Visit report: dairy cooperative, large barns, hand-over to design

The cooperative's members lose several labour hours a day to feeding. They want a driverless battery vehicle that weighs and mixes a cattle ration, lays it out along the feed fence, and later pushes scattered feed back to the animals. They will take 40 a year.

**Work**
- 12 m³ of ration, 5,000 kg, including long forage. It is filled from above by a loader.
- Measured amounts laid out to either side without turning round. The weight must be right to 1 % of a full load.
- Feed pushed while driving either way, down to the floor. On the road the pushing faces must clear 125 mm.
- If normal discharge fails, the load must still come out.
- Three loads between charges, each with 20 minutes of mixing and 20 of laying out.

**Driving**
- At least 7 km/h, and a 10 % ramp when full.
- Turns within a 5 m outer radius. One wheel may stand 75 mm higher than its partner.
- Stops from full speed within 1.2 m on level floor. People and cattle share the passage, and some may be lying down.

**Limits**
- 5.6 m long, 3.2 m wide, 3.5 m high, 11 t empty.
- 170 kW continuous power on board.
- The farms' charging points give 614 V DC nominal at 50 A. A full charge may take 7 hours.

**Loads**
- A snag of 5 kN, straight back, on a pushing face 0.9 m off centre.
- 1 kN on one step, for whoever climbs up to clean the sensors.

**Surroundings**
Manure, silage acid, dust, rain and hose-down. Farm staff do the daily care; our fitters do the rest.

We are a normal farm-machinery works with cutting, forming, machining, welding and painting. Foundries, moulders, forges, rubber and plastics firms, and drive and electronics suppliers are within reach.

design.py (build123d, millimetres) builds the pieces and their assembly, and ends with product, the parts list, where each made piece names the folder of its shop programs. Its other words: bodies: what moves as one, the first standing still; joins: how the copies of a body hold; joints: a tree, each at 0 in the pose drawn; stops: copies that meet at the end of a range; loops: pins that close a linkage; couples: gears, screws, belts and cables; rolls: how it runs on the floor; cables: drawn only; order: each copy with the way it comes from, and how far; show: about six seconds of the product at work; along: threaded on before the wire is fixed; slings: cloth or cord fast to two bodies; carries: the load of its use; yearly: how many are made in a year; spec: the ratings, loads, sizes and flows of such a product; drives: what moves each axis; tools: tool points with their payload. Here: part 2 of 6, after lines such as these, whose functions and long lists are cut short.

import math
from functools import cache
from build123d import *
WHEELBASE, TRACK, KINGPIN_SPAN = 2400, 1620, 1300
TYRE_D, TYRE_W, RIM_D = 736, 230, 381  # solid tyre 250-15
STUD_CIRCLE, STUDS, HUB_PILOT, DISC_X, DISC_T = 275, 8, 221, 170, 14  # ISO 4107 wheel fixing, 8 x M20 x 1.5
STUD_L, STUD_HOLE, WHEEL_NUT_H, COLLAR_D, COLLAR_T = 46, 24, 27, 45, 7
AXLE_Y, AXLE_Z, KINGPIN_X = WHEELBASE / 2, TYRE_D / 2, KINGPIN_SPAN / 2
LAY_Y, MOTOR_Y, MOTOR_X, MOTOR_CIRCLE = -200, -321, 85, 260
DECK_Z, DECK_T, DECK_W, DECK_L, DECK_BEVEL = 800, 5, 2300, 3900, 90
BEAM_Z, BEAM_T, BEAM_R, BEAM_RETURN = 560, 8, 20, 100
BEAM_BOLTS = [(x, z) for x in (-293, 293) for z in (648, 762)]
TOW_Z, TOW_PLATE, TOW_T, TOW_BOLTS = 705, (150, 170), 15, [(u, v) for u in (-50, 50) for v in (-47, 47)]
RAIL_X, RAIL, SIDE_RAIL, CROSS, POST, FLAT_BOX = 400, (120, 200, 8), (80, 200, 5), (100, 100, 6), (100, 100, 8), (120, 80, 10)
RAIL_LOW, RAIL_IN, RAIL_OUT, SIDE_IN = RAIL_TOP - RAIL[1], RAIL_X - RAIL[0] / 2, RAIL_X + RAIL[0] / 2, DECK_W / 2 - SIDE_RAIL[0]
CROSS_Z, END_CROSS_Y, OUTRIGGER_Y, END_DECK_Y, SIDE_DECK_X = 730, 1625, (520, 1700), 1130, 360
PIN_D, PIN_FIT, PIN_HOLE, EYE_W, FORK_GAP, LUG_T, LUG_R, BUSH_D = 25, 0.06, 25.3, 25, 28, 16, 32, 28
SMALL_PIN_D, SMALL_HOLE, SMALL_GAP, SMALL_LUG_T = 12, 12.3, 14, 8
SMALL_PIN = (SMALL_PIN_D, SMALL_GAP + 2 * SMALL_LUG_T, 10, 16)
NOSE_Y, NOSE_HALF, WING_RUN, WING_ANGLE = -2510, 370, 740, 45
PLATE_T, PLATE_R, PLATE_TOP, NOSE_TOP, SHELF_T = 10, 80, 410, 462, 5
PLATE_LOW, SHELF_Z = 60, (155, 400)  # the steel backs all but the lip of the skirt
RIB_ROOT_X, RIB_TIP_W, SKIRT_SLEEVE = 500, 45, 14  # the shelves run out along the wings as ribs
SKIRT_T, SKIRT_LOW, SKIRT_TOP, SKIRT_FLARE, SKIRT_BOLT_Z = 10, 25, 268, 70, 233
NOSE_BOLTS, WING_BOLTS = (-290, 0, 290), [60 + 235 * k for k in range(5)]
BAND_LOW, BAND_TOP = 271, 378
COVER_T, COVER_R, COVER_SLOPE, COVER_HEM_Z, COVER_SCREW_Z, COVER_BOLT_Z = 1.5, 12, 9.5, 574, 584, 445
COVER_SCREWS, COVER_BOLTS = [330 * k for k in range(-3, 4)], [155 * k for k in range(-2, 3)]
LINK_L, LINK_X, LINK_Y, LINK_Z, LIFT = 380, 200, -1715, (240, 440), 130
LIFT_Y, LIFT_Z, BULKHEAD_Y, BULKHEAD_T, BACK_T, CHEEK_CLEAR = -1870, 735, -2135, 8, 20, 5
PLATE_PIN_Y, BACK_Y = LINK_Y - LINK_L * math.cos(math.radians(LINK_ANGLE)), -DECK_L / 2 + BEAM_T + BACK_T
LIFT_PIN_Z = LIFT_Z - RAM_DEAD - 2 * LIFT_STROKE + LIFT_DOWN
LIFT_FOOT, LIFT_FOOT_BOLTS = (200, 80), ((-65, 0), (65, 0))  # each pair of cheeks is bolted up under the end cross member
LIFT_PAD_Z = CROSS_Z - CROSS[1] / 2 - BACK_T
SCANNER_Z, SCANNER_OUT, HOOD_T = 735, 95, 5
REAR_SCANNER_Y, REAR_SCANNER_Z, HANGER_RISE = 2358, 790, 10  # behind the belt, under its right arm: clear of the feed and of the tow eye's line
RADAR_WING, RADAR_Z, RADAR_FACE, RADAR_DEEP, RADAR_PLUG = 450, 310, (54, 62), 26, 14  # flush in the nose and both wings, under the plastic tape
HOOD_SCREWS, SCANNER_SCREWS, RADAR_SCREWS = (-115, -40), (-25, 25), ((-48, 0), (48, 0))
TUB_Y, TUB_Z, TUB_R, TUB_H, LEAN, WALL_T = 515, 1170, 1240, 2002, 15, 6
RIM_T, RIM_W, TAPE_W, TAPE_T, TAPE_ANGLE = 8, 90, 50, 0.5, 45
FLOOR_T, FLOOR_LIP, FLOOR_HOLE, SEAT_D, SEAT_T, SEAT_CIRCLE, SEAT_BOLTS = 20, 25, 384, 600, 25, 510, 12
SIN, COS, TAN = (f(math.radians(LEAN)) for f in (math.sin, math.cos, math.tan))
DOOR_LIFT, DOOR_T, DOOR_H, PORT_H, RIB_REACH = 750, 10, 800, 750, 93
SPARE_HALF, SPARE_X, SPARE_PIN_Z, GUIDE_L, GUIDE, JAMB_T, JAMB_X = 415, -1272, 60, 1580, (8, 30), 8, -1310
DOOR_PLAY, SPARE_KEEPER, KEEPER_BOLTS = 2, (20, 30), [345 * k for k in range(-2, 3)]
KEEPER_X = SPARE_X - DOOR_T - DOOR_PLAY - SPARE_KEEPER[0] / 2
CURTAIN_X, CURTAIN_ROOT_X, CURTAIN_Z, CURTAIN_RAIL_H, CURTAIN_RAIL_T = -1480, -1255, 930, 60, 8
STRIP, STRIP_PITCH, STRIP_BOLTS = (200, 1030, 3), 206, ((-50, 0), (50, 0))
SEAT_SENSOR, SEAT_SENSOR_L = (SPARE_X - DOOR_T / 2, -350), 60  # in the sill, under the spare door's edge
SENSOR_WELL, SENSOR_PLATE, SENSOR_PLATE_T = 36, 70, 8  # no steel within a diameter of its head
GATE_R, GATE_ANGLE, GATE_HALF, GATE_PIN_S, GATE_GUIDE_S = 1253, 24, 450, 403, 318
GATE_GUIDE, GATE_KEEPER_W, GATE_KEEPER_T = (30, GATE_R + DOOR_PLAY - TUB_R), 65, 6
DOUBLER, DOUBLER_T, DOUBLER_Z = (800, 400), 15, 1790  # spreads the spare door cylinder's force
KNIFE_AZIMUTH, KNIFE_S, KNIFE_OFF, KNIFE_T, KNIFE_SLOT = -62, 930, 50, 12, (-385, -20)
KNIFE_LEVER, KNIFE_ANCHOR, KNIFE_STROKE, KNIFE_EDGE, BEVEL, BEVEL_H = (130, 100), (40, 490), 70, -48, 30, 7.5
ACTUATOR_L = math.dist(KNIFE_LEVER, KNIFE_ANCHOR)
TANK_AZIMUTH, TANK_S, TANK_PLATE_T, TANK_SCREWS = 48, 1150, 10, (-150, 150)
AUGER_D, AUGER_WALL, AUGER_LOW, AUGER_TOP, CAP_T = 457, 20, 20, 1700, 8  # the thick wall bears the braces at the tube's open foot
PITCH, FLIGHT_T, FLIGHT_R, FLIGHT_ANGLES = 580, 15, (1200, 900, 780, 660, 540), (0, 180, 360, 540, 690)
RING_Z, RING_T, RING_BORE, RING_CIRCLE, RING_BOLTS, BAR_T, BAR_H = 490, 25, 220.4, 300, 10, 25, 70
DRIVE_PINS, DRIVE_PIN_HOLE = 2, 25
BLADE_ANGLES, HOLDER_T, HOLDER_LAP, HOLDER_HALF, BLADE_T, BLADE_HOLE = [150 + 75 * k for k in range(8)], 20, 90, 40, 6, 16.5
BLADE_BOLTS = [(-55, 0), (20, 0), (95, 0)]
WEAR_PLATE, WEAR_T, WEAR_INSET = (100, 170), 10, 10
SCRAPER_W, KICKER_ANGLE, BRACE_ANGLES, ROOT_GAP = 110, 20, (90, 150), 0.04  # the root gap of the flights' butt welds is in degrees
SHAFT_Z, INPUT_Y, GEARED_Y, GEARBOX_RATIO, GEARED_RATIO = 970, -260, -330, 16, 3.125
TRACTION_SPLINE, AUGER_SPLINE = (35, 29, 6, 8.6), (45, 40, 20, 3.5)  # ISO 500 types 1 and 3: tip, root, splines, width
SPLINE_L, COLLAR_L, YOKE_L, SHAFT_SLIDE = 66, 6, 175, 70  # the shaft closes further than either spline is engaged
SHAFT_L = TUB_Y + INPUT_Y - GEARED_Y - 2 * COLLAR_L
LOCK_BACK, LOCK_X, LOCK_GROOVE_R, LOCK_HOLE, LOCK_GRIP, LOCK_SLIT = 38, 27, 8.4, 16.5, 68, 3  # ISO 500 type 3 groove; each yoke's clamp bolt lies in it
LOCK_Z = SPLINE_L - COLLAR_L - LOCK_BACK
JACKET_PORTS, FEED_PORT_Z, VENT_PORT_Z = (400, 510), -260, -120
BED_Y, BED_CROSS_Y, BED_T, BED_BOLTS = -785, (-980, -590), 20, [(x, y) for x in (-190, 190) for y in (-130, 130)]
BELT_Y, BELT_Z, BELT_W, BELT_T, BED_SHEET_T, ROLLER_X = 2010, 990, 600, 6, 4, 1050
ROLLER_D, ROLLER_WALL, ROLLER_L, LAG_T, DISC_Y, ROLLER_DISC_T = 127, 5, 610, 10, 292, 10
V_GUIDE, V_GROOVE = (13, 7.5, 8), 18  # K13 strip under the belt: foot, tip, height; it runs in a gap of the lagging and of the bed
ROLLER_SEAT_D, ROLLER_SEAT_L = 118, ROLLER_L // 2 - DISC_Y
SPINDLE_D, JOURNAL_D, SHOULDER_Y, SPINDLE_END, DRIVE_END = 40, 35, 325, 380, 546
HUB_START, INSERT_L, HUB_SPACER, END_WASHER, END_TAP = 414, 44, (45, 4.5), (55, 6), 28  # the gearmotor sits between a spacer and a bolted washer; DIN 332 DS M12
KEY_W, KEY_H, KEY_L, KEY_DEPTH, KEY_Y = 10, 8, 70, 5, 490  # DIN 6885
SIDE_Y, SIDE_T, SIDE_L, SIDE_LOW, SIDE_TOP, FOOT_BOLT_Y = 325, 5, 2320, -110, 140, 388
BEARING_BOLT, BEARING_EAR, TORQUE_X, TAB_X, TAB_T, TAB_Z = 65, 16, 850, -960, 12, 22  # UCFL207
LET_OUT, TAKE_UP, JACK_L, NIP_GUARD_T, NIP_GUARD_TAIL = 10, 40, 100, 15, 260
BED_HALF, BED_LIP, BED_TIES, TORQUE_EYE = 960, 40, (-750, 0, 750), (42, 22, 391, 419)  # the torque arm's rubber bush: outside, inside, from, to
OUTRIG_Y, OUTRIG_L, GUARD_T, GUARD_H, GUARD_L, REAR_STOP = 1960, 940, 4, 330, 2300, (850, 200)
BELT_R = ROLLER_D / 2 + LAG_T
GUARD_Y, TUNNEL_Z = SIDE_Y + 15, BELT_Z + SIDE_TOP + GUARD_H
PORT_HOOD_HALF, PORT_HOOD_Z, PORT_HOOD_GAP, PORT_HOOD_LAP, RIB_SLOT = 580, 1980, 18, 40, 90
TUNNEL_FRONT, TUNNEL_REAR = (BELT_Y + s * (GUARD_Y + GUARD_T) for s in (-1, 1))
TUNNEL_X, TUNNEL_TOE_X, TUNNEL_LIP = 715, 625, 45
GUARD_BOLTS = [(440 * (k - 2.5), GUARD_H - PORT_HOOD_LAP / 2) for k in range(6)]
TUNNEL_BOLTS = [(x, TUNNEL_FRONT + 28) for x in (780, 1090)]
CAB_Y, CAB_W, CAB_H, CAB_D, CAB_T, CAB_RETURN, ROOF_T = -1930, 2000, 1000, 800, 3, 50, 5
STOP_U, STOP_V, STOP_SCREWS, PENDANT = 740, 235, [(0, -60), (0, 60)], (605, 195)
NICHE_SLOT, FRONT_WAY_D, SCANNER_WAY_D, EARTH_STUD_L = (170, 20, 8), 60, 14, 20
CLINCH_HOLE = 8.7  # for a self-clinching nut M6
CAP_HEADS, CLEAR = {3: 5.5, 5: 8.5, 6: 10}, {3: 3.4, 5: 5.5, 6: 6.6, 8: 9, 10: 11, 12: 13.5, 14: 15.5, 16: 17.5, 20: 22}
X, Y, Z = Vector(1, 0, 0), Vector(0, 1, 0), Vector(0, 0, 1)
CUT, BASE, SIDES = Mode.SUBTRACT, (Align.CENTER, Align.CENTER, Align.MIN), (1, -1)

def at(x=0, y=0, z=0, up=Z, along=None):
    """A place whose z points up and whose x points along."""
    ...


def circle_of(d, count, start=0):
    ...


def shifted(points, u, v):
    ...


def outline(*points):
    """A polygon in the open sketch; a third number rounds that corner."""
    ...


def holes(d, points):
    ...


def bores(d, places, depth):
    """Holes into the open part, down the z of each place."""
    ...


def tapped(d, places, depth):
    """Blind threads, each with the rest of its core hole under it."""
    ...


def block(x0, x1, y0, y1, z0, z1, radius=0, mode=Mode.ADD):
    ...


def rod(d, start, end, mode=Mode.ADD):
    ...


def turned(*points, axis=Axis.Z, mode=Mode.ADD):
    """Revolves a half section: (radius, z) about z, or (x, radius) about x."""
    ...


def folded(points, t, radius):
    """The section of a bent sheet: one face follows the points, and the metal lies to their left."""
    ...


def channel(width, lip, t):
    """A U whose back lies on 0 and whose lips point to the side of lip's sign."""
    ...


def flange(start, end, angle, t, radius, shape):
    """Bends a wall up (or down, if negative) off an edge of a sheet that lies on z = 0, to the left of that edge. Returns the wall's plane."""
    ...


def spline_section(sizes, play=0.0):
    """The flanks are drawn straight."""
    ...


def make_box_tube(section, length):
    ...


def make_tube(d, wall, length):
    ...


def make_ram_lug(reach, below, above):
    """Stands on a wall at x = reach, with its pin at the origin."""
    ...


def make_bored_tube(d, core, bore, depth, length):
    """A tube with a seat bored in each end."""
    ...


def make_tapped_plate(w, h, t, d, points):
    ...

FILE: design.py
@cache
def make_traction_stator():
    with BuildPart() as part:
        turned((0, 20.03), (0, 145), (15, 145), (15, 115), (290, 115), (290, 20.03), (268, 20.03), (268, 100), (240, 100), (240, 71), (55, 71), (55, 100), (24, 100), (24, 20.03), axis=Axis.X)
        block(70, 210, -55, 55, 105, 160, 10)
        rod(36, (180, 30, 160), (180, 30, 180))
        bores(CLEAR[12], [at(15, u, v, X) for u, v in circle_of(MOTOR_CIRCLE, 4, 45)], 15)
    return part.part


@cache
def make_traction_rotor():
    with BuildPart() as part:
        turned((0, 0), (0, 20), (24.3, 20), (24.3, 28), (55, 28), (55, 70), (240, 70), (240, 28), (267.7, 28), (267.7, 20), (305, 20), (305, 80), (315, 80), (315, 14), (335, 14), (335, 0), axis=Axis.X)
        extrude(Plane.YZ * spline_section(TRACTION_SPLINE), -55)
    return part.part


@cache
def make_parking_brake():
    """Spring-applied, with the resolver under its cap."""
    with BuildPart() as part:
        turned((290, 84), (290, 100), (330, 100), (330, 50), (345, 45), (345, 0), (338, 0), (338, 15), (315.5, 15), (315.5, 84), axis=Axis.X)
        rod(18, (312, -95, 0), (312, -120, 0))
    return part.part


@cache
def make_wheel_rim():
    a, b, r = TRACK / 2 - KINGPIN_X - TYRE_W / 2 + 15, TRACK / 2 - KINGPIN_X + TYRE_W / 2 - 15, RIM_D / 2
    with BuildPart() as part:
        turned((a - 10, r - 10), (a - 10, r + 24), (a, r + 24), (a, r), (b, r), (b, r + 24), (b + 10, r + 24), (b + 10, r - 10), (DISC_X + DISC_T, r - 10),
               (DISC_X + DISC_T, HUB_PILOT / 2), (DISC_X, HUB_PILOT / 2), (DISC_X, r - 10), axis=Axis.X)
        bores(STUD_HOLE, [at(DISC_X + DISC_T, u, v, X) for u, v in circle_of(STUD_CIRCLE, STUDS)], DISC_T)
    return part.part


@cache
def make_tyre():
    mid, w, r, bead = TRACK / 2 - KINGPIN_X, TYRE_W / 2, TYRE_D / 2, RIM_D / 2
    half = [(w - 15, bead), (w - 15, bead + 26), (w, bead + 55), (w - 5, r - 24), (w - 28, r)]
    with BuildPart() as part:
        with BuildSketch():
            outline(*[(mid + p[0], *p[1:]) for p in half], *[(mid - p[0], *p[1:]) for p in half[::-1]])
        revolve(axis=Axis.X)
        with Locations(*[Rot(24 * k + 6 * s, 0, 0) * Pos(mid + s * (w - 35), 0, -r) * Rot(0, 0, 15) for k in range(15) for s in SIDES]):
            Box(130, 38, 56, mode=CUT)
    return part.part


# ---------------------------------------------------------------- push plate and its lift

def vee(out=0.0, run=WING_RUN):
    """The push plate's face in plan, out in front of the steel."""
    a = math.radians(WING_ANGLE)
    corner = (NOSE_HALF + out * math.tan(a / 2), NOSE_Y - out)
    tip = (NOSE_HALF + run + out * math.sin(a), NOSE_Y + run * math.tan(a) - out * math.cos(a))
    return [(-tip[0], tip[1]), (-corner[0], corner[1]), corner, tip]


def on_wing(side, distance, z, out=0.0):
    a = math.radians(WING_ANGLE)
    run = Vector(side * math.cos(a), math.sin(a), 0)
    return at(*(Vector(side * NOSE_HALF, NOSE_Y, z) + run * distance), up=run.cross(Z) * side, along=run) * Pos(0, 0, out)


def skirt_bolts(out=0.0):
    return [at(x, NOSE_Y - out, SKIRT_BOLT_Z, -Y) for x in NOSE_BOLTS] + [on_wing(s, d, SKIRT_BOLT_Z, out) for s in SIDES for d in WING_BOLTS]


def radar_places(back=0.0):
    """On the back of the right wing, the nose and the left wing; z points away from the steel."""
    right, left = (on_wing(s, RADAR_WING, RADAR_Z) * Rot(0, 180, 0) for s in SIDES)
    return [place * Pos(0, 0, PLATE_T + back) for place in (right, at(0, NOSE_Y, RADAR_Z, Y), left)]


@cache
def make_push_plate():
    with BuildPart() as part:
        extrude(Plane.XY.offset(PLATE_LOW) * folded(vee(), PLATE_T, PLATE_R), PLATE_TOP - PLATE_LOW)
        block(40 - NOSE_HALF, NOSE_HALF - 40, NOSE_Y, NOSE_Y + PLATE_T, PLATE_TOP, NOSE_TOP)
        bores(10, skirt_bolts(), PLATE_T)
        bores(6, [at(x, NOSE_Y, COVER_BOLT_Z, -Y) for x in COVER_BOLTS], PLATE_T)
        with BuildSketch(*map(Plane, radar_places())):
            RectangleRounded(RADAR_FACE[0] + 1, RADAR_FACE[1] + 1, 4.5)
        extrude(amount=-PLATE_T, mode=CUT)
        bores(5, [place * Pos(*p) for place in radar_places() for p in RADAR_SCREWS], PLATE_T)
    return part.part


@cache
def make_plate_shelf():
    corner, tip = vee(-PLATE_T, WING_RUN - 10)[2:]
    half = [(*corner, PLATE_R), tip, (*vee(-PLATE_T - RIB_TIP_W, WING_RUN - 10)[3], 20), (RIB_ROOT_X, BULKHEAD_Y, 100)]
    with BuildPart() as part:
        with BuildSketch():
            outline(*half, *[(-p[0], *p[1:]) for p in half[::-1]])
        extrude(amount=SHELF_T)
    return part.part


@cache
def make_bulkhead():
    with BuildPart() as part:
        with BuildSketch():
            Rectangle(2 * LINK_X + 300, SHELF_Z[1] - SHELF_Z[0] - SHELF_T, align=(Align.CENTER, Align.MIN))
            holes(14, shifted(RADAR_SCREWS, 0, RADAR_Z - SHELF_Z[0] - SHELF_T))  # for the driver
        extrude(amount=BULKHEAD_T)
    return part.part


@cache
def make_plate_lug():
    back, top = BULKHEAD_Y - PLATE_PIN_Y, LINK_Z[1] - LINK_Z[0]
    with BuildPart() as part:
        with BuildSketch():
            outline((back, -15), (0, -LUG_R, 20), (LUG_R, -LUG_R, 20), (LUG_R, top + LUG_R, 20), (0, top + LUG_R, 20), (back, top + 22))
            holes(PIN_HOLE, [(0, 0), (0, top)])
        extrude(amount=LUG_T)
    return part.part


def make_lift_arm():
    return make_ram_lug(LIFT_Y - BULKHEAD_Y, SHELF_Z[1] - LIFT_PIN_Z - 5, LIFT_PIN_Z - SHELF_Z[0] - SHELF_T - 5)


def make_lift_lug():
    return make_ram_lug(LIFT_Y - BACK_Y, 50, 50)


@cache
def make_skirt():
    length = WING_RUN / math.cos(math.radians(WING_ANGLE))
    with BuildPart() as part:
        extrude(Plane.XY.offset(SKIRT_LOW) * folded(vee(SKIRT_T, WING_RUN + SKIRT_FLARE), SKIRT_T, PLATE_R + PLATE_T), SKIRT_TOP - SKIRT_LOW)
        for s in SIDES:
            with BuildSketch(Plane(on_wing(s, length, SKIRT_TOP))):
                outline((0, s), (SKIRT_FLARE, s * (SKIRT_LOW - SKIRT_TOP - 1)), (3 * SKIRT_FLARE, s * (SKIRT_LOW - SKIRT_TOP - 1)), (3 * SKIRT_FLARE, s))
            extrude(amount=2 * SKIRT_T, both=True, mode=CUT)
        bores(CLEAR[SKIRT_SLEEVE], skirt_bolts(SKIRT_T), 15)
    return part.part


@cache
def make_hazard_tape():
    with BuildPart() as part:
        extrude(Plane.XY.offset(BAND_LOW) * folded(vee(TAPE_T), TAPE_T, PLATE_R + PLATE_T), BAND_TOP - BAND_LOW)
    return part.part


def cover_place():
    """The cover's slope: y runs back up it, from the end of the hem's bend."""
    a = math.radians(COVER_SLOPE)
    centre = Vector(0, -DECK_L / 2 - COVER_T - COVER_R, COVER_HEM_Z)
    up = Vector(0, -math.sin(a), math.cos(a))
    return at(*(centre - up * (COVER_R + COVER_T)), up=up)


@cache
def make_cover():
    slope, wide, nose = cover_place(), DECK_W / 2 - DECK_BEVEL - 10, NOSE_HALF - 25
    run = (slope.position.Y - NOSE_Y - COVER_R * (1 - math.sin(math.radians(COVER_SLOPE)))) / math.cos(math.radians(COVER_SLOPE))
    heel, toe = (wide + 75, -22), (nose + 25, 8 - run)
    with BuildPart() as part:
        with BuildSketch():
            outline((wide, 0), heel, toe, (nose, -run), (-nose, -run), (-toe[0], toe[1]), (-heel[0], heel[1]), (-wide, 0))
        extrude(amount=COVER_T)
        flange((wide, 0), (-wide, 0), 90 - COVER_SLOPE, COVER_T, COVER_R, lambda l: [(0, -22), (l, -22)])
        flange((-nose, -run), (nose, -run), COVER_SLOPE - 90, COVER_T, COVER_R, lambda l: [(0, -45), (l, -45)])
        flange(toe, heel, -55, COVER_T, COVER_R, lambda l: [(0, -45), (0.45 * l, -125), (l + 50, -185), (l + 30, -95)])
        flange((-heel[0], heel[1]), (-toe[0], toe[1]), -55, COVER_T, COVER_R, lambda l: [(-30, -95), (-50, -185), (0.55 * l, -125), (l, -45)])
        bores(CLEAR[5], [slope.inverse() * at(x, -DECK_L / 2 - COVER_T, COVER_SCREW_Z, -Y) for x in COVER_SCREWS], 3)
        bores(CLEAR[6], [slope.inverse() * at(x, NOSE_Y - COVER_T, COVER_BOLT_Z, -Y) for x in COVER_BOLTS], 3)
    return part.part


@cache
def make_lift_back():
    with BuildPart() as part:
        with BuildSketch():
            with Locations((0, TOW_Z - 3)):
                RectangleRounded(2 * RAIL_IN - 30, 176, 10)
            holes(12, BEAM_BOLTS)
            holes(16, shifted(TOW_BOLTS, 0, TOW_Z))
        extrude(amount=BACK_T)
    return part.part


@cache
def make_lift_cheek():
    """Its heel reaches under the cross member, so that the push passes the end beam by."""
    rear, low = -END_CROSS_Y - CROSS[0] / 2 - CHEEK_CLEAR, LINK_Z[0] - 36
    heel, seat = LIFT_FOOT[1] / 2 - END_CROSS_Y, LIFT_PAD_Z - LUG_T
    with BuildPart() as part:
        with BuildSketch():
            outline((BACK_Y, 780), (BACK_Y, 625), (LINK_Y - 70, 510, 80), (LINK_Y - 36, low, 28), (rear, low, 28), (rear, LINK_Z[1], 80), (heel, seat - 40, 20), (heel, seat), (rear, seat, 8), (rear, 780, 10))
            holes(PIN_HOLE, [(LINK_Y, z) for z in LINK_Z])
            holes(110, [(LINK_Y - 70, 680)])
        extrude(amount=LUG_T)
    return part.part


def make_lift_foot():
    return make_tapped_plate(*LIFT_FOOT, LUG_T, CLEAR[16], LIFT_FOOT_BOLTS)


def make_lift_pad():
    return make_tapped_plate(*LIFT_FOOT, BACK_T, 16, LIFT_FOOT_BOLTS)


@cache
def make_link():
    with BuildPart() as part:
        with BuildSketch():
            with Locations((LINK_L / 2, 0)):
                SlotCenterToCenter(LINK_L, 60)
            holes(BUSH_D, [(0, 0), (LINK_L, 0)])
        extrude(amount=EYE_W / 2, both=True)
    return part.part


@cache
def make_scanner_hood():
    with BuildPart() as part:
        extrude(Plane.YZ * folded([(HOOD_SCREWS[0] - 15, 0), (0, 0), (0, SCANNER_OUT + 60)], HOOD_T, HOOD_T), 45, both=True)
        bores(CLEAR[6], [Pos(0, v, HOOD_T) for v in HOOD_SCREWS], HOOD_T)
        bores(SCANNER_WAY_D, [Pos(0, sum(HOOD_SCREWS) / 2, HOOD_T)], HOOD_T)
        bores(CLEAR[5], [at(u, 0, SCANNER_OUT, Y) for u in SCANNER_SCREWS], HOOD_T)
    return part.part


@cache
def make_scanner_hanger():
    """Hangs under a conveyor arm, or lies on the side rail; the top of the scanner's hood lies on y = 0."""
    half = [(50, HOOD_SCREWS[0] - 15, 10), (50, -15), (FLAT_BOX[0] / 2 - 2 * FLAT_BOX[2], HANGER_RISE)]
    with BuildPart() as part:
        with BuildSketch():
            outline(*half, *[(-p[0], *p[1:]) for p in half[::-1]])
            holes(6, [(0, v) for v in HOOD_SCREWS])
            holes(SCANNER_WAY_D, [(0, sum(HOOD_SCREWS) / 2)])
        extrude(amount=BEAM_T)
    return part.part


@cache
def make_scanner_head():
    with BuildPart() as part:
        turned((0, 0), (46, 0), (46, -12), (36, -58), (0, -58))
        bores(5, [Pos(u, 0) for u in SCANNER_SCREWS], 10)
    return part.part


@cache
def make_scanner_base():
    with BuildPart() as part:
        block(-50, 50, -50, 50, -102, -58, 30)
    return part.part


@cache
def make_small_sensor(w, h, depth, screws, lens=0):
    """A potted sensor on a 4 mm flange, with two screws."""
    u, v = max(p[0] for p in screws) + 8, max(p[1] for p in screws) + 8
    with BuildPart() as part:
        block(-max(u, w / 2), max(u, w / 2), -max(v, h / 2), max(v, h / 2), 0, 4, 4)
        block(-w / 2, w / 2, -h / 2, h / 2, 4, depth, 4)
        if lens:
            turned((0, depth + 4), (lens / 2 - 3, depth + 4), (lens / 2 - 2, depth + 8), (lens / 2, depth + 8), (lens / 2, depth), (0, depth))
        bores(CLEAR[5], [Pos(*p, 4) for p in screws], 4)
    return part.part


@cache
def make_radar():
    """Screwed to the back of the push plate, with its face in the plate's window."""
    w, h = RADAR_FACE
    with BuildPart() as part:
        add(make_small_sensor(w, h, RADAR_DEEP, RADAR_SCREWS))
        block(-w / 2, w / 2, -h / 2, h / 2, -PLATE_T, 0, 4)
    return part.part


# ---------------------------------------------------------------- tub

LEANING = Rot(-LEAN, 0, 0)


def on_wall(azimuth, s, radius=TUB_R):
    """On the rear wall, s up its slope: x points out of the wall, y up it."""
    return LEANING * Rot(0, 0, azimuth) * at(0, radius, s, X)


def wall_skin(radius, half_angle, low, top):
    """Part of a leaning cylinder, from height low up to the plane top."""
    arc = Edge.make_circle(radius, Plane(LEANING), 90 - half_angle, 90 + half_angle)
    skin = Face.extrude(arc, Plane(LEANING).z_dir * 2 * TUB_H)
    return skin.split(Plane.XY.offset(low), Keep.TOP).split(top, Keep.BOTTOM)


def inward(skin, t):
    face = skin.faces()[0]
    thicken(face, t if face.normal_at().Y < 0 else -t)


def rim_plane():
    """Tilted so that the wall's inner edge, which is cut square to the sheet, lies level under the rim."""
    return Plane((0, TUB_H * TAN, TUB_H), z_dir=(0, WALL_T * SIN * COS / TUB_R, 1))


@cache
def make_tub_end(rear):
    side = -1 if rear else 1
    spare = Pos(side * TUB_R - 300, -SPARE_HALF + 10, -10) * Solid.make_box(600, 2 * SPARE_HALF - 20, PORT_H + 10)
    slot = on_wall(KNIFE_AZIMUTH, KNIFE_S) * Pos(-50, KNIFE_SLOT[0], -SMALL_GAP / 2) * Solid.make_box(100, KNIFE_SLOT[1] - KNIFE_SLOT[0], SMALL_GAP)
    port = LEANING * Pos(-GATE_HALF, 0, 0) * Solid.make_box(2 * GATE_HALF, 2 * TUB_R, TUB_R * TAN + PORT_H)
    skin = wall_skin(TUB_R, 90, 0, rim_plane()).cut(spare, slot, *[port] * rear)
    with BuildPart() as part:
        inward(skin, WALL_T)
    return part.part


@cache
def make_tub_gore(low):
    with BuildPart() as part:
        with BuildSketch():
            outline((-TUB_H * TAN, TUB_H), *([(-low * TAN, low), (low * TAN, low)] if low else [(0, 0)]), (TUB_H * TAN, TUB_H))
        extrude(amount=WALL_T)
    return part.part


@cache
def make_rim():
    straight = TUB_H * TAN
    with BuildPart() as part:
        with BuildSketch():
            with Locations((0, straight)):
                Ellipse(TUB_R, TUB_R / COS)
                Ellipse(TUB_R - RIM_W, TUB_R / COS - RIM_W, mode=CUT)
                Rectangle(2 * TUB_R, 2 * TUB_R, align=Align.MIN, mode=Mode.INTERSECT)
            outline((TUB_R - RIM_W, 0), (TUB_R, 0), (TUB_R, straight), (TUB_R - RIM_W, straight))
        extrude(amount=RIM_T / 2, both=True)
    return part.part


@cache
def make_rim_tape():
    skin = wall_skin(TUB_R + TAPE_T, TAPE_ANGLE, TUB_H - TAPE_W, Plane.XY.offset(TUB_H - 2))
    with BuildPart() as part:
        inward(skin, TAPE_T)
    return part.part


@cache
def make_tub_floor():
    sill = SPARE_HALF + JAMB_T + 5
    with BuildPart() as part:
        with BuildSketch():
            Ellipse(TUB_R / COS + FLOOR_LIP, TUB_R + FLOOR_LIP, rotation=90)
            outline((-TUB_R / 2, -sill), (-TUB_R / 2, sill), (JAMB_X - 5, sill, 5), (JAMB_X - 5, -sill, 5))
            holes(SENSOR_WELL, [SEAT_SENSOR])
            holes(FLOOR_HOLE, [(0, 0)])
        extrude(amount=FLOOR_T)
    return part.part


@cache
def make_seat_ring():
    with BuildPart() as part:
        with BuildSketch():
            Circle(SEAT_D / 2)
            holes(FLOOR_HOLE, [(0, 0)])
            holes(20, circle_of(SEAT_CIRCLE, SEAT_BOLTS, 15))
        extrude(amount=SEAT_T)
    return part.part


def wall_x(y, z):
    """Where the tub's left side lies, outside."""
    return -math.sqrt(TUB_R ** 2 - (max(abs(y) - z * TAN, 0) * COS) ** 2) - 0.02


@cache
def make_door_jamb():
    with BuildPart() as part:
        with BuildSketch():
            with BuildLine():
                edge = Spline(*[(wall_x(SPARE_HALF, z), z) for z in (GUIDE_L * k / 10 for k in range(11))])
                Polyline(edge @ 1, (JAMB_X, GUIDE_L), (JAMB_X, 0), edge @ 0)
            make_face()
            holes(CLEAR[10], [(KEEPER_X, GUIDE_L / 2 + z) for z in KEEPER_BOLTS])
        extrude(amount=JAMB_T)
    return part.part


@cache
def make_door_header():
    top, inner = PORT_H + 10 + JAMB_T, SPARE_HALF - GUIDE[1] - 1
    with BuildPart() as part:
        with BuildSketch():
            with BuildLine():
                edge = Spline(*[(wall_x(y, top), y) for y in (top * TAN + (SPARE_HALF - top * TAN) * k / 4 for k in range(5))])
                Line((wall_x(0, top), 0), edge @ 0)
                Polyline(edge @ 1, (SPARE_X + DOOR_PLAY + GUIDE[0], SPARE_HALF), (SPARE_X + DOOR_PLAY + GUIDE[0], inner), (SPARE_X + DOOR_PLAY, inner), (SPARE_X + DOOR_PLAY, 0))
                mirror(about=Plane.XZ)
            make_face()
        extrude(amount=JAMB_T)
    return part.part


@cache
def make_spare_door():
    with BuildPart() as part:
        with BuildSketch():
            RectangleRounded(2 * (SPARE_HALF - DOOR_PLAY), DOOR_H, 8, align=(Align.CENTER, Align.MIN))
        extrude(amount=DOOR_T)
    return part.part


@cache
def make_metering_door():
    skin = wall_skin(GATE_R, GATE_ANGLE, 0, Plane(LEANING).offset(GATE_R * TAN + DOOR_H))
    with BuildPart() as part:
        inward(skin, DOOR_T)
    return part.part


@cache
def make_metering_keeper():
    """Lies on its guide, and reaches along x over the door's edge."""
    with BuildPart() as part:
        with BuildSketch():
            with Locations(((GATE_KEEPER_W - GATE_GUIDE[0]) / 2, 0)):
                RectangleRounded(GATE_KEEPER_W, GUIDE_L, 5)
            holes(CLEAR[10], [(0, v) for v in KEEPER_BOLTS])
        extrude(amount=GATE_KEEPER_T)
    return part.part


def make_door_rib():
    return make_ram_lug(RIB_REACH, 45, 520)


def make_spare_lug():
    return make_ram_lug(RIB_REACH + DOOR_T - SPARE_X - TUB_R - DOUBLER_T, 140, 110)


def make_metering_lug():
    return make_ram_lug(RIB_REACH + GATE_R - TUB_R, 200, 235)


@cache
def make_wall_doubler():
    with BuildPart() as part:
        with BuildSketch():
            RectangleRounded(*DOUBLER, 50)
        extrude(amount=DOUBLER_T)
    return part.part


def strip_places():
    """On the outside of the curtain's rail: one on each leg, and four along its front."""
    side, x = SPARE_HALF + JAMB_T + CURTAIN_RAIL_T, CURTAIN_X + 2 * CURTAIN_RAIL_T + STRIP_PITCH / 2
    return [at(x, s * side, CURTAIN_Z, Y * s, -X * s) for s in SIDES] + [at(CURTAIN_X, STRIP_PITCH * (k - 1.5), CURTAIN_Z, -X, -Y) for k in range(4)]


@cache
def make_curtain_rail():
    """From jamb to jamb, round the spare door's cylinder."""
    x, y = CURTAIN_X + CURTAIN_RAIL_T, SPARE_HALF + JAMB_T
    with BuildPart() as part:
        extrude(Plane.XY.offset(CURTAIN_Z) * folded([(CURTAIN_ROOT_X, -y), (x, -y), (x, y), (CURTAIN_ROOT_X, y)], CURTAIN_RAIL_T, 1.5 * CURTAIN_RAIL_T), CURTAIN_RAIL_H / 2, both=True)
        bores(8, [place * Pos(*p) for place in strip_places() for p in STRIP_BOLTS], CURTAIN_RAIL_T)
    return part.part


@cache
def make_curtain_strip():
    w, length, t = STRIP
    with BuildPart() as part:
        block(-w / 2, w / 2, CURTAIN_RAIL_H / 2 - length, CURTAIN_RAIL_H / 2, 0, t)
        bores(CLEAR[8], [Pos(*p, t) for p in STRIP_BOLTS], t)
    return part.part


@cache
def make_seat_sensor():
    with BuildPart() as part:
        turned((0, 0), (5.5, 0), (6, -0.5), (6, 12 - SEAT_SENSOR_L), (5, 12 - SEAT_SENSOR_L), (5, -SEAT_SENSOR_L), (0, -SEAT_SENSOR_L))
    return part.part


def make_sensor_plate():
    return make_tapped_plate(SENSOR_PLATE, SENSOR_PLATE, SENSOR_PLATE_T, 12, ((0, 0),))


def make_sensor_collar():
    """Plastic; it keeps feed out of the well round the switch's head."""
    return make_tube(SENSOR_WELL - 1, 11, FLOOR_T - DOOR_PLAY)


def bevel(edge_start, edge_end, t):
    """Bevels the top of a plate along an edge; the metal lies left of it."""
    run = Vector(edge_end) - Vector(edge_start)
    with BuildSketch(Plane(edge_start, x_dir=Z.cross(run), z_dir=run)) as wedge:
        outline((0, t - BEVEL_H), (BEVEL_H / math.tan(math.radians(BEVEL)), t), (0, t))
    extrude(wedge.sketch, run.length, mode=CUT)


COUNTER_EDGE = (KNIFE_EDGE, 0), (KNIFE_EDGE, -400)
SCRAPER_EDGE = (0, -SCRAPER_W), (TUB_R, -SCRAPER_W)


@cache
def make_counter_knife():
    x, y = KNIFE_LEVER
    with BuildPart() as part:
        with BuildSketch():
            outline((KNIFE_EDGE, -370), (15, -360, 15), (95, 10, 60), (x + 24, y - 5, 16), (x + 5, y + 24, 16), (-25, 22, 22), (-25, -40), (KNIFE_EDGE, -70))
            holes(SMALL_HOLE, [(0, 0), KNIFE_LEVER])
        extrude(amount=KNIFE_T)
        bevel(*COUNTER_EDGE, KNIFE_T)
    return part.part


@cache
def make_knife_cheek():
    with BuildPart() as part:
        with BuildSketch():
            outline((-KNIFE_OFF, KNIFE_SLOT[0] - 15), (-5, KNIFE_SLOT[0] - 15, 15), (70, -60, 40), (60, 40, 25), (-KNIFE_OFF, 75))
            holes(SMALL_HOLE, [(0, 0)])
        extrude(amount=SMALL_LUG_T)
    return part.part


@cache
def make_actuator_lug():
    wall = -KNIFE_OFF - KNIFE_ANCHOR[0]
    with BuildPart() as part:
        with BuildSketch():
            outline((wall, -20), (20, -20, 15), (20, 25, 15), (wall, 110))
            holes(SMALL_HOLE, [(0, 0)])
        extrude(amount=SMALL_LUG_T)
    return part.part


@cache
def make_actuator_motor():
    with BuildPart() as part:
        block(-15, 36, -15, 15, -6, 6, 14)
        block(34, 100, -32, 98, -38, 38, 14)
        rod(60, (100, 62, 0), (175, 62, 0))
        Hole(SMALL_HOLE / 2)
    return part.part


@cache
def make_actuator_tube():
    with BuildPart() as part:
        turned((100, 0), (100, 26), (310, 26), (310, 15.04), (125 + KNIFE_STROKE + 20, 15.04), (125 + KNIFE_STROKE + 20, 20), (125, 20), (125, 0), axis=Axis.X)
    return part.part


@cache
def make_actuator_rod():
    top, half = 125 - ACTUATOR_L, SMALL_PIN[1] / 2
    with BuildPart() as part:
        turned((top, 0), (top, 19.9), (top + 20, 19.9), (top + 20, 15), (-44, 15), (-44, 0), axis=Axis.X)
        block(-48, 16, -16, 16, -half, half, 8)
        block(-36, 17, -17, 17, -SMALL_GAP / 2, SMALL_GAP / 2, mode=CUT)
        Hole(SMALL_HOLE / 2)
    return part.part


def make_tank_plate():
    return make_tapped_plate(60, 340, TANK_PLATE_T, 8, tuple((0, v) for v in TANK_SCREWS))


@cache
def make_oil_tank():
    with BuildPart() as part:
        block(-25, 25, -165, 165, 0, 6, 6)
        block(-100, 100, -125, 125, 6, 116, 20)
        rod(44, (55, 120, 66), (55, 150, 66))
        rod(30, (0, 0, 110), (0, 0, 122))
        for x in (-50, 50):
            rod(22, (x, -120, 60), (x, -150, 60))
        bores(CLEAR[8], [Pos(0, v, 6) for v in TANK_SCREWS], 6)
    return part.part


# ---------------------------------------------------------------- auger and its drive

def flight_radius(angle):
    k = min(max(int(angle // 180), 0), 3)
    return FLIGHT_R[k] + (FLIGHT_R[k + 1] - FLIGHT_R[k]) * (angle - FLIGHT_ANGLES[k]) / (FLIGHT_ANGLES[k + 1] - FLIGHT_ANGLES[k])


def flight_z(angle):
    """The flight's underside."""
    return AUGER_LOW + PITCH * angle / 360

def helix_sections(start, end, inner, outer, low, high):
    """Radial sections from start to end; outer, low and high are functions of the angle."""
    angles = [start + (end - start) * k / 30 for k in range(31)]
    return [Rot(0, 0, a) * Face(Wire.make_polygon([(inner, 0, low(a)), (outer(a), 0, low(a)), (outer(a), 0, high(a)), (inner, 0, high(a))])) for a in angles]


@cache
def make_flight(k):
    """Each begins at 0 degrees, so that one tool presses all four."""
    start, end = FLIGHT_ANGLES[k:k + 2]
    sections = helix_sections(0, end - start - ROOT_GAP, AUGER_D / 2 + 0.05, lambda a: flight_radius(start + a), flight_z, lambda a: flight_z(a) + FLIGHT_T)
    with BuildPart() as part:
        loft(sections)
    return part.part


def on_flight(angle, lap, half):
    """For a flat plate that laps the flight's edge: tangent to the flight, and resting on its high corners."""
    edge, lead = flight_radius(angle), PITCH / math.tau
    slope = lead / (edge - lap / 2)
    rise = max(lead * math.atan(v / u) - slope * v for u in (edge - lap, edge + 4) for v in (-half, half))
    return Rot(0, 0, angle) * Pos(edge, 0, flight_z(angle) + FLIGHT_T + rise) * Rot(math.degrees(math.atan(slope)), 0, 0)


@cache
def make_wear_plate():
    w, length = WEAR_PLATE
    with BuildPart() as part:
        block(-w, 0, -length / 2, length / 2, 0, WEAR_T, 5)
    return part.part


@cache
def make_knife_holder():
    with BuildPart() as part:
        with BuildSketch():
            outline((-HOLDER_LAP, -HOLDER_HALF), (120, -HOLDER_HALF, 15), (120, HOLDER_HALF, 15), (-HOLDER_LAP, HOLDER_HALF))
            holes(16, BLADE_BOLTS)
        extrude(amount=HOLDER_T)
    return part.part


@cache
def make_auger_knife():
    heel, tip = Vector(120, -65), Vector(250, 150)
    with BuildPart() as part:
        with BuildSketch():
            outline((10 - HOLDER_LAP, -HOLDER_HALF, 8), tuple(heel)[:2], tuple(tip)[:2], (140, 70, 60), (10 - HOLDER_LAP, HOLDER_HALF, 8))
            holes(BLADE_HOLE, BLADE_BOLTS)
            holes(26, [heel + (tip - heel) * (k / 9) - Z.cross(tip - heel).normalized() * 7 for k in range(1, 8)])
        extrude(amount=BLADE_T)
        with BuildSketch(Plane(heel - (tip - heel) * 0.1, x_dir=Z.cross(tip - heel), z_dir=tip - heel)):
            outline((-1, 0.2), (16, BLADE_T), (-1, BLADE_T))
        extrude(amount=1.3 * (tip - heel).length, mode=CUT)
    return part.part


@cache
def make_scraper():
    with BuildPart() as part:
        with BuildSketch():
            outline((0, 0), (0, -SCRAPER_W), (FLIGHT_R[0], -SCRAPER_W), (FLIGHT_R[0], 0))
            holes(AUGER_D, [(0, 0)])
        extrude(amount=FLIGHT_T)
        bevel(*SCRAPER_EDGE, FLIGHT_T)
    return part.part


@cache
def make_kicker():
    with BuildPart() as part:
        with BuildSketch():
            outline((800, 0), (1150, 0), (1150, 130, 15), (800, 20))
        extrude(amount=FLIGHT_T)
    return part.part


@cache
def make_flight_brace():
    with BuildPart() as part:
        with BuildSketch():
            outline((AUGER_D / 2, 0), (AUGER_D / 2, -130), (850, -20), (850, 0))
        extrude(amount=FLIGHT_T)
    return part.part


@cache
def make_auger_ring():
    """Held square on a mandrel while it is welded into the tube; its underside is left bare of paint."""
    with BuildPart() as part:
        with BuildSketch():
            Circle(AUGER_D / 2 - AUGER_WALL - 0.1)  # dressed to the tube's bore at fit-up
            holes(RING_BORE, [(0, 0)])
            holes(CLEAR[20], circle_of(RING_CIRCLE, RING_BOLTS, 18))
            holes(DRIVE_PIN_HOLE, circle_of(RING_CIRCLE, DRIVE_PINS))
        extrude(amount=RING_T)
    return part.part


@cache
def make_lifting_bar():
    half = math.sqrt((AUGER_D / 2 - AUGER_WALL) ** 2 - (BAR_T / 2) ** 2)
    with BuildPart() as part:
        with BuildSketch():
            Rectangle(2 * half, BAR_H, align=(Align.CENTER, Align.MAX))
        extrude(amount=BAR_T / 2, both=True)
        rod(12, (0, 0, 0), (0, -BAR_H, 0), CUT)
    return part.part


@cache
def make_auger_cap():
    with BuildPart() as part:
        with BuildSketch():
            Circle(AUGER_D / 2)
            holes(CLEAR[12], [(0, 0)])
        extrude(amount=CAP_T)
    return part.part


SEAT_Z, INPUT_Z = -FLOOR_T - SEAT_T, SHAFT_Z - TUB_Z


@cache
def make_gearbox_housing():
    """Oil comes in at the foot of the bevel case. A gallery leads from under the top seal to the upper port, so the air leaves and the tower fills."""
    gallery = [(0, 195, VENT_PORT_Z), (0, 178, VENT_PORT_Z), (0, 178, 192), (0, 128, 242), (0, 128, 417), (0, 100, 417)]
    with BuildPart() as part:
        turned((0, -300), (150, -300), (170, -280), (170, SEAT_Z - 25), (280, SEAT_Z - 25), (280, SEAT_Z), (190, SEAT_Z), (190, 200), (150, 250), (150, 440), (110, 440), (110, 420), (105, 420),
               (105, 375), (95, 375), (95, 295), (105, 295), (105, 235), (165, 185), (165, -50), (150, -70), (150, -280), (0, -280))
        rod(130, (0, -150, INPUT_Z), (0, -205, INPUT_Z))
        rod(86, (0, -205, INPUT_Z), (0, INPUT_Y, INPUT_Z))
        rod(50.06, (0, -130, INPUT_Z), (0, INPUT_Y, INPUT_Z), CUT)
        for z in (FEED_PORT_Z, VENT_PORT_Z):
            rod(24, (0, 160, z), (0, 195, z))
        block(-14, 14, 160, 192, VENT_PORT_Z - 14, SEAT_Z - 25)
        rod(10, (0, 140, FEED_PORT_Z), (0, 195, FEED_PORT_Z), CUT)
        for start, end in zip(gallery, gallery[1:]):
            rod(8, start, end, CUT)
        with Locations(*gallery[1:-1]):
            Sphere(5, mode=CUT)
        bores(CLEAR[20], [Pos(x, y, SEAT_Z) for x, y in circle_of(SEAT_CIRCLE, SEAT_BOLTS, 15)], 25)
    return part.part


@cache
def make_gearbox_output():
    """Flange with its two drive pins, shaft, both planet carriers and the bevel wheel; gears are drawn at their pitch circles."""
    with BuildPart() as part:
        turned((0, RING_Z + 15), (109, RING_Z + 15), (RING_BORE / 2 - 0.2, RING_Z + 13), (RING_BORE / 2 - 0.2, RING_Z), (180, RING_Z), (180, RING_Z - 40), (90, RING_Z - 40), (90, 420.1), (70.02, 420.1), (70.02, 420), (69.97, 420),
               (69.97, 249.9), (85, 249.9), (85, 175), (155, 175), (155, 155), (40, 155), (40, 65), (155, 65), (155, 45), (30, 45), (30, INPUT_Z + 70), (128, INPUT_Z + 70), (128, INPUT_Z + 43), (85, INPUT_Z + 30), (0, INPUT_Z + 30))
        for x, y in circle_of(205, 3):
            rod(123, (x, y, 85), (x, y, 156))
            rod(123, (x, y, -25), (x, y, 46))
        bores(20, [Pos(x, y, RING_Z) for x, y in circle_of(RING_CIRCLE, RING_BOLTS, 18)], 40)
        r = DRIVE_PIN_HOLE / 2 - 0.1
        with Locations(*[(x, y, RING_Z) for x, y in circle_of(RING_CIRCLE, DRIVE_PINS)]):
            Cylinder(r, RING_T - 3, align=BASE)
            with Locations((0, 0, RING_T - 3)):
                Cone(r, r - 4, 8, align=BASE)
    return part.part


@cache
def make_gearbox_input():
    """Along z, outward from the gearbox's centre line."""
    with BuildPart() as part:
        turned((0, 85), (29, 85), (42, 128), (42, 143), (25, 143), (25, -INPUT_Y + 0.3), (32, -INPUT_Y + 0.3), (32, COLLAR_L - INPUT_Y), (0, COLLAR_L - INPUT_Y))
        extrude(Plane.XY.offset(-INPUT_Y) * spline_section(AUGER_SPLINE), SPLINE_L)
        with Locations((0, 0, SPLINE_L - LOCK_BACK - INPUT_Y)):
            Torus(LOCK_X, LOCK_GROOVE_R, mode=CUT)
    return part.part


def universal_joint():
    """A splined, slit hub with the boss for its clamp bolt, and the joint behind it, along z."""
    z = YOKE_L - 63
    turned((0, 0), (36, 0), (36, z - 42), (20, z - 37), (20, z + 37), (38, z + 42), (38, YOKE_L), (0, YOKE_L))
    for s in SIDES:
        block(s * 40 - 10, s * 40 + 10, -24, 24, z - 50, z + 23, 5)
        block(-24, 24, s * 40 - 10, s * 40 + 10, z - 23, z + 50, 5)
    rod(35, (-53, 0, z), (53, 0, z))
    rod(35, (0, -53, z), (0, 53, z))
    ends = [(LOCK_X, s * LOCK_GRIP / 2, LOCK_Z) for s in SIDES]
    rod(30, *ends)
    extrude(spline_section(AUGER_SPLINE, 0.1), SPLINE_L - COLLAR_L + 3, mode=CUT)
    rod(LOCK_HOLE, *ends, CUT)
    block(0, 2 * LOCK_X, -LOCK_SLIT / 2, LOCK_SLIT / 2, 0, LOCK_Z + 17, mode=CUT)


@cache
def make_drive_shaft():
    """The gearbox's half, with the shear-bolt flange and the splined sleeve."""
    end = SHAFT_L - YOKE_L - SHAFT_SLIDE
    with BuildPart() as part:
        universal_joint()
        with BuildSketch(Plane.XY.offset(40)):
            Circle(65)
            Circle(30, mode=CUT)
        extrude(amount=20)
        rod(16, (-35, 35, 32), (-35, 35, 70))
        rod(64, (0, 0, YOKE_L), (0, 0, end))
        extrude(Plane.XY.offset(end) * spline_section(AUGER_SPLINE, 0.1), YOKE_L - 17 - end, mode=CUT)
    return part.part


@cache
def make_shaft_slider():
    """The motor's half, which slides in the sleeve."""
    with BuildPart() as part:
        universal_joint()
        extrude(Plane.XY.offset(YOKE_L) * spline_section(AUGER_SPLINE), SHAFT_L - 2 * YOKE_L + 17 - SHAFT_SLIDE)
    return part.part


@cache
def make_auger_stator():
    """Along x, back from the nose of its planetary stage, on two feet."""
    foot, mid = DECK_Z - SHAFT_Z, GEARED_Y - BED_Y
    with BuildPart() as part:
        for x in (mid + y for _, y in BED_BOLTS[:2]):
            block(x - 35, x + 35, -220, 220, foot, foot + 20, 10)
            block(x - 30, x + 30, -120, 120, foot + 20, -90)
        turned((0, 0), (0, 70), (50, 80), (70, 130), (190, 130), (190, 165), (210, 165), (210, 158), (690, 158), (690, 70), (730, 60), (730, 0), axis=Axis.X)
        block(360, 540, 140, 225, -60, 70, 10)
        for d, z in ((40, 40), (18, -30)):
            rod(d, (539, 195, z), (565, 195, z))
        for x in JACKET_PORTS:
            rod(20, (x, -150, 0), (x, -180, 0))
        turned((0, 0), (0, 30.03), (75, 30.03), (75, 110), (180, 110), (180, 25.03), (225, 25.03), (225, 140), (270, 140), (270, 101), (610, 101), (610, 140), (660, 140), (660, 25.03), (720, 25.03), (720, 0), axis=Axis.X, mode=CUT)
        bores(CLEAR[16], [Pos(mid + y, x, foot + 20) for x, y in BED_BOLTS], 20)
    return part.part


@cache
def make_auger_rotor():
    with BuildPart() as part:
        turned((105, 0), (105, 41), (170, 41), (170, 25), (225.3, 25), (225.3, 35), (270, 35), (270, 100), (610, 100), (610, 35), (659.7, 35), (659.7, 25), (715, 25), (715, 0), axis=Axis.X)
    return part.part


@cache
def make_planet_carrier():
    with BuildPart() as part:
        turned((-COLLAR_L, 0), (-COLLAR_L, 36), (-0.3, 36), (-0.3, 30), (75.3, 30), (75.3, 100), (100, 100), (100, 0), axis=Axis.X)
        for y, z in circle_of(151, 3):
            rod(67.5, (99, y, z), (168, y, z))
        extrude(Plane.YZ * spline_section(AUGER_SPLINE), -SPLINE_L)
        with Locations(Plane.YZ.offset(LOCK_BACK - SPLINE_L)):
            Torus(LOCK_X, LOCK_GROOVE_R, mode=CUT)
    return part.part


# ---------------------------------------------------------------- cross conveyor

@cache
def make_conveyor_side():
    with BuildPart() as part:
        extrude(Plane.YZ * folded([(SIDE_LOW, 80), (SIDE_LOW, 0), (SIDE_TOP, 0), (SIDE_TOP, 40)], SIDE_T, SIDE_T), SIDE_L / 2, both=True)
        with BuildSketch():
            with Locations(*[(s * (ROLLER_X + (TAKE_UP - LET_OUT) / 2), v * BEARING_BOLT) for s in SIDES for v in SIDES]):
                SlotCenterToCenter(TAKE_UP + LET_OUT, CLEAR[14])
            with Locations(*[(s * (ROLLER_X + 100), 0) for s in SIDES]):
                SlotCenterToCenter(200 + 2 * LET_OUT, SPINDLE_D + 4)
            with Locations(*[(s * TORQUE_X, 0) for s in SIDES]):
                Circle(CLEAR[12] / 2)
        extrude(amount=SIDE_T, mode=CUT)
        bores(CLEAR[10], [at(s * RAIL_X, SIDE_LOW + SIDE_T, FOOT_BOLT_Y - SIDE_Y, Y) for s in SIDES], SIDE_T)
    return part.part


@cache
def make_conveyor_bed():
    """One of two; the belt's guide runs between them."""
    with BuildPart() as part:
        extrude(Plane.YZ * channel(SIDE_Y - V_GROOVE / 2, -BED_LIP, BED_SHEET_T), BED_HALF, both=True)
    return part.part


@cache
def make_nip_guard():
    """Fills the gap beside roller and belt, covers the side's slot, and takes the bearing's bolts; its tail runs inward beside the return run."""
    inner, high, low = ROLLER_X - LET_OUT - BED_HALF - 5, BEARING_BOLT + 25, -BELT_R - BELT_T
    with BuildPart() as part:
        with BuildSketch():
            outline((-inner, high, 5), (-inner, -20, 10), (-NIP_GUARD_TAIL, -20, 5), (-NIP_GUARD_TAIL, low, 5), (-inner, low), (10 - inner, -high), (high, -high, 30), (high, high, 30))
            holes(SPINDLE_D + 4, [(0, 0)])
            holes(14, [(0, s * BEARING_BOLT) for s in SIDES])
        extrude(amount=NIP_GUARD_T / 2, both=True)
    return part.part


@cache
def make_belt_skirt():
    with BuildPart() as part:
        extrude(Plane.YZ * folded([(SIDE_Y - 48, BELT_R + BELT_T + 2), (SIDE_Y, BELT_R + 40), (SIDE_Y, SIDE_TOP - 8)], CAB_T, CAB_T), ROLLER_X, both=True)
    return part.part


@cache
def make_feed_guard():
    with BuildPart() as part:
        with BuildSketch():
            Rectangle(GUARD_L, GUARD_H, align=(Align.CENTER, Align.MIN))
            holes(CLINCH_HOLE, GUARD_BOLTS)
            for s in SIDES:
                holes(CLEAR[5], shifted(STOP_SCREWS, s * REAR_STOP[0], REAR_STOP[1]))
        extrude(amount=GUARD_T)
    return part.part


def wall_y(x, z, radius):
    """Where a skin of that radius round the tub's rear wall lies."""
    return TUB_Y + (z - TUB_Z) * TAN + math.sqrt(radius ** 2 - x ** 2) / COS


@cache
def make_port_hood():
    """A top hat: its brims roof the belt, its cheeks follow the tub's wall, and its crown is cut round the door, the guides and the cylinder."""
    half = [(PORT_HOOD_HALF, PORT_HOOD_Z), (PORT_HOOD_HALF, TUNNEL_Z), (GUARD_L / 2, TUNNEL_Z)]
    low, top = TUNNEL_Z + 2 * CAB_T, PORT_HOOD_Z - CAB_T
    foot, head = (wall_y(PORT_HOOD_HALF, z, TUB_R + PORT_HOOD_GAP) for z in (low, top))
    door, centre = GATE_R + DOOR_T + PORT_HOOD_GAP, wall_y(0, PORT_HOOD_Z, 0)
    with BuildPart() as part:
        extrude(Plane.XZ.offset(-TUNNEL_REAR) * folded([(-x, z) for x, z in half[::-1]] + half, CAB_T, CAB_T), TUNNEL_REAR - TUNNEL_FRONT, dir=-Y)
        with BuildSketch(Plane.YZ):
            outline((TUNNEL_FRONT, low), (foot, low), (head, top), (head, top + 3 * CAB_T), (TUNNEL_FRONT, top + 3 * CAB_T))
        extrude(amount=GUARD_L / 2, both=True, mode=CUT)
        with BuildSketch(Plane.XY.offset(low)):
            outline((-TUNNEL_X, TUNNEL_FRONT), (TUNNEL_X, TUNNEL_FRONT), (PORT_HOOD_HALF + 20, foot), (-PORT_HOOD_HALF - 20, foot))
        extrude(amount=TUNNEL_Z - low, mode=CUT)
        with BuildSketch(Plane.XY.offset(PORT_HOOD_Z)):
            with Locations((0, centre)):
                Ellipse(door / COS, door, rotation=90)
                Rectangle(2 * (PORT_HOOD_HALF - PORT_HOOD_GAP), 3 * door, mode=Mode.INTERSECT)
                RectangleRounded(RIB_SLOT, 2 * (GATE_R + RIB_REACH + LUG_R + PORT_HOOD_GAP) / COS, 10)
        extrude(amount=CAB_T, mode=CUT)
        bores(CLEAR[6], [Pos(s * x, y, TUNNEL_Z + CAB_T) for s in SIDES for x, y in TUNNEL_BOLTS], CAB_T)
    return part.part


@cache
def make_hood_back():
    """Laps the feed guard, from whose foot its heights count."""
    x, top = PORT_HOOD_HALF + CAB_T, GUARD_H + PORT_HOOD_Z - TUNNEL_Z + CAB_T
    half = [(GUARD_L / 2, GUARD_H - PORT_HOOD_LAP, 5), (GUARD_L / 2, GUARD_H + CAB_T), (x, GUARD_H + CAB_T, CAB_T), (x, top, 2 * CAB_T)]
    with BuildPart() as part:
        with BuildSketch():
            outline(*half, *[(-p[0], *p[1:]) for p in half[::-1]])
            holes(CLEAR[6], GUARD_BOLTS)
        extrude(amount=CAB_T)
    return part.part


@cache
def make_tunnel_wall(side):
    """Stands on the front conveyor side, and shuts the wedge between it and the tub."""
    foot = TUNNEL_Z - GUARD_H
    with BuildPart() as part:
        section = folded([(TUNNEL_FRONT + TUNNEL_LIP, TUNNEL_Z), (TUNNEL_FRONT, TUNNEL_Z), (TUNNEL_FRONT, foot)], GUARD_T, GUARD_T)
        extrude(Plane.YZ.offset(TUNNEL_X) * section, GUARD_L / 2 - TUNNEL_X, dir=X)
        with BuildSketch(Plane.XZ.offset(-TUNNEL_FRONT)):
            outline((TUNNEL_TOE_X, foot), (TUNNEL_X, foot), (TUNNEL_X, TUNNEL_Z - 30))
        extrude(amount=GUARD_T, dir=Y)
        bores(CLINCH_HOLE, [Pos(x, y, TUNNEL_Z) for x, y in TUNNEL_BOLTS], GUARD_T)
        if side < 0:
            mirror(about=Plane.YZ, mode=Mode.REPLACE)
    return part.part


@cache
def make_conveyor_arm():
    with BuildPart() as part:
        add(make_box_tube(FLAT_BOX, OUTRIG_L))
        bores(10, [at(0, -FLAT_BOX[1] / 2, BELT_Y - OUTRIG_Y + s * FOOT_BOLT_Y, -Y) for s in SIDES], 12)
    return part.part


def make_tension_tab():
    return make_tapped_plate(2 * TAB_Z, 60, TAB_T, 12, ((0, 0),))


def make_roller_tube():
    return make_bored_tube(ROLLER_D, ROLLER_D - 2 * ROLLER_WALL, ROLLER_SEAT_D, ROLLER_SEAT_L, ROLLER_L)


@cache
def make_roller_disc():
    with BuildPart() as part:
        with BuildSketch():
            Circle(ROLLER_SEAT_D / 2 - 0.2)
            holes(SPINDLE_D + 0.4, [(0, 0)])
        extrude(amount=ROLLER_DISC_T)
    return part.part


@cache
def make_spindle(end):
    """Runs right through its roller, so that both journals lie on one bar."""
    a, b = SPINDLE_D / 2, JOURNAL_D / 2 - 0.01
    near, far = ([(a, SHOULDER_Y - 1), (a - 1, SHOULDER_Y), (b, SHOULDER_Y), (b, z - 1), (b - 1, z), (0, z)] for z in (end, SPINDLE_END))
    with BuildPart() as part:
        turned(*near, *[(r, -z) for r, z in far[::-1]])
        if end == DRIVE_END:
            with BuildSketch(Plane.YZ.offset(JOURNAL_D / 2 - KEY_DEPTH)):
                with Locations((0, KEY_Y)):
                    SlotOverall(KEY_L, KEY_W, rotation=90)
            extrude(amount=KEY_H, mode=CUT)
            tapped(12, [Pos(0, 0, end)], END_TAP)
    return part.part


def make_end_washer():
    d, t = END_WASHER
    return make_tube(d, (d - CLEAR[12]) / 2, t)


@cache
def make_key():
    with BuildPart() as part:
        with BuildSketch(Plane.YZ.offset(JOURNAL_D / 2 - KEY_DEPTH)):
            with Locations((0, KEY_Y)):
                SlotOverall(KEY_L, KEY_W, rotation=90)
        extrude(amount=KEY_H)
    return part.part


@cache
def make_lagging():
    """Two to a roller, with the groove for the belt's guide between them."""
    with BuildPart() as part:
        with BuildSketch(Plane.XZ):
            outline((ROLLER_D / 2, V_GROOVE / 2), (BELT_R, V_GROOVE / 2), (BELT_R, ROLLER_L / 2), (ROLLER_D / 2, ROLLER_L / 2))
        revolve(axis=Axis.Z, revolution_arc=359)
    return part.part


@cache
def make_belt():
    foot, tip, height = V_GUIDE
    half = [(BELT_R + BELT_T, BELT_W / 2), (BELT_R, BELT_W / 2), (BELT_R, foot / 2), (BELT_R - height, tip / 2)]
    with BuildPart() as part:
        for s in SIDES:
            with BuildSketch(Plane((s * ROLLER_X, 0, 0), x_dir=-Y * s, z_dir=-X * s)) as section:
                outline(*half, *[(r, -z) for r, z in half[::-1]])
            revolve(section.sketch, Axis((s * ROLLER_X, 0, 0), Z), 180)
            extrude(section.sketch, 2 * ROLLER_X)
    return part.part


@cache
def make_bearing_housing():
    with BuildPart() as part:
        with BuildSketch():
            outline((0, -BEARING_BOLT - 33, 15), (52, 0, 45), (0, BEARING_BOLT + 33, 15), (-52, 0, 45))
        extrude(amount=BEARING_EAR)
        Cylinder(45, 34, align=BASE)
        turned((0, 0), (30, 0), (30, 8), (36.02, 8), (36.02, 30), (30, 30), (30, 34), (0, 34), mode=CUT)
        bores(16, [Pos(0, s * BEARING_BOLT, BEARING_EAR) for s in SIDES], BEARING_EAR)
    return part.part


SET_SCREW = at(24, 0, 39, X)


@cache
def make_bearing_insert():
    with BuildPart() as part:
        turned((JOURNAL_D / 2, 1.5), (24, 1.5), (24, 8.1), (36, 8.1), (36, 29.9), (24, 29.9), (24, INSERT_L), (JOURNAL_D / 2, INSERT_L))
        bores(6, [SET_SCREW], 8)
    return part.part


@cache
def make_belt_motor():
    """A hollow-shaft bevel gearmotor; z runs out along the roller, and its torque arm reaches back to a rubber bush."""
    arm, (bush, _, start, end) = TORQUE_X - ROLLER_X, TORQUE_EYE
    with BuildPart() as part:
        block(-120, 90, -90, 90, 420, 540, 25)
        rod(170, (-120, 0, 505), (-480, 0, 505))
        rod(150, (-480, 0, 505), (-530, 0, 505))
        block(-330, -220, 70, 125, 460, 550, 8)
        block(arm - 22, -60, -30, 30, 406, 421, 15)
        rod(bush + 16, (arm, 0, start), (arm, 0, end + 2))
        turned((0, 419), (27.53, 419), (27.53, 460), (72, 460), (72, 500), (27.53, 500), (27.53, 541), (0, 541), mode=CUT)
        rod(bush, (arm, 0, start), (arm, 0, end), CUT)
    return part.part


def make_torque_bush():
    outside, inside, start, end = TORQUE_EYE
    return make_tube(outside, (outside - inside) / 2, end - start)


@cache
def make_torque_pin():
    _, d, start, end = TORQUE_EYE
    foot = SIDE_Y + SIDE_T
    with BuildPart() as part:
        turned((6, 0), (20, 0), (20, start - foot - 4), (d / 2, start - foot - 4), (d / 2, end - foot - 3), (0, end - foot - 3), (0, 30), (6, 30))
    return part.part


@cache
def make_belt_motor_hub():
    with BuildPart() as part:
        turned((JOURNAL_D / 2, HUB_START), (27.5, HUB_START), (27.5, 460.2), (70, 460.2), (70, 499.8), (27.5, 499.8), (27.5, DRIVE_END), (JOURNAL_D / 2, DRIVE_END))
        block(0, JOURNAL_D / 2 - KEY_DEPTH + KEY_H + 0.3, -KEY_W / 2 - 0.02, KEY_W / 2 + 0.02, HUB_START, DRIVE_END, mode=CUT)
    return part.part
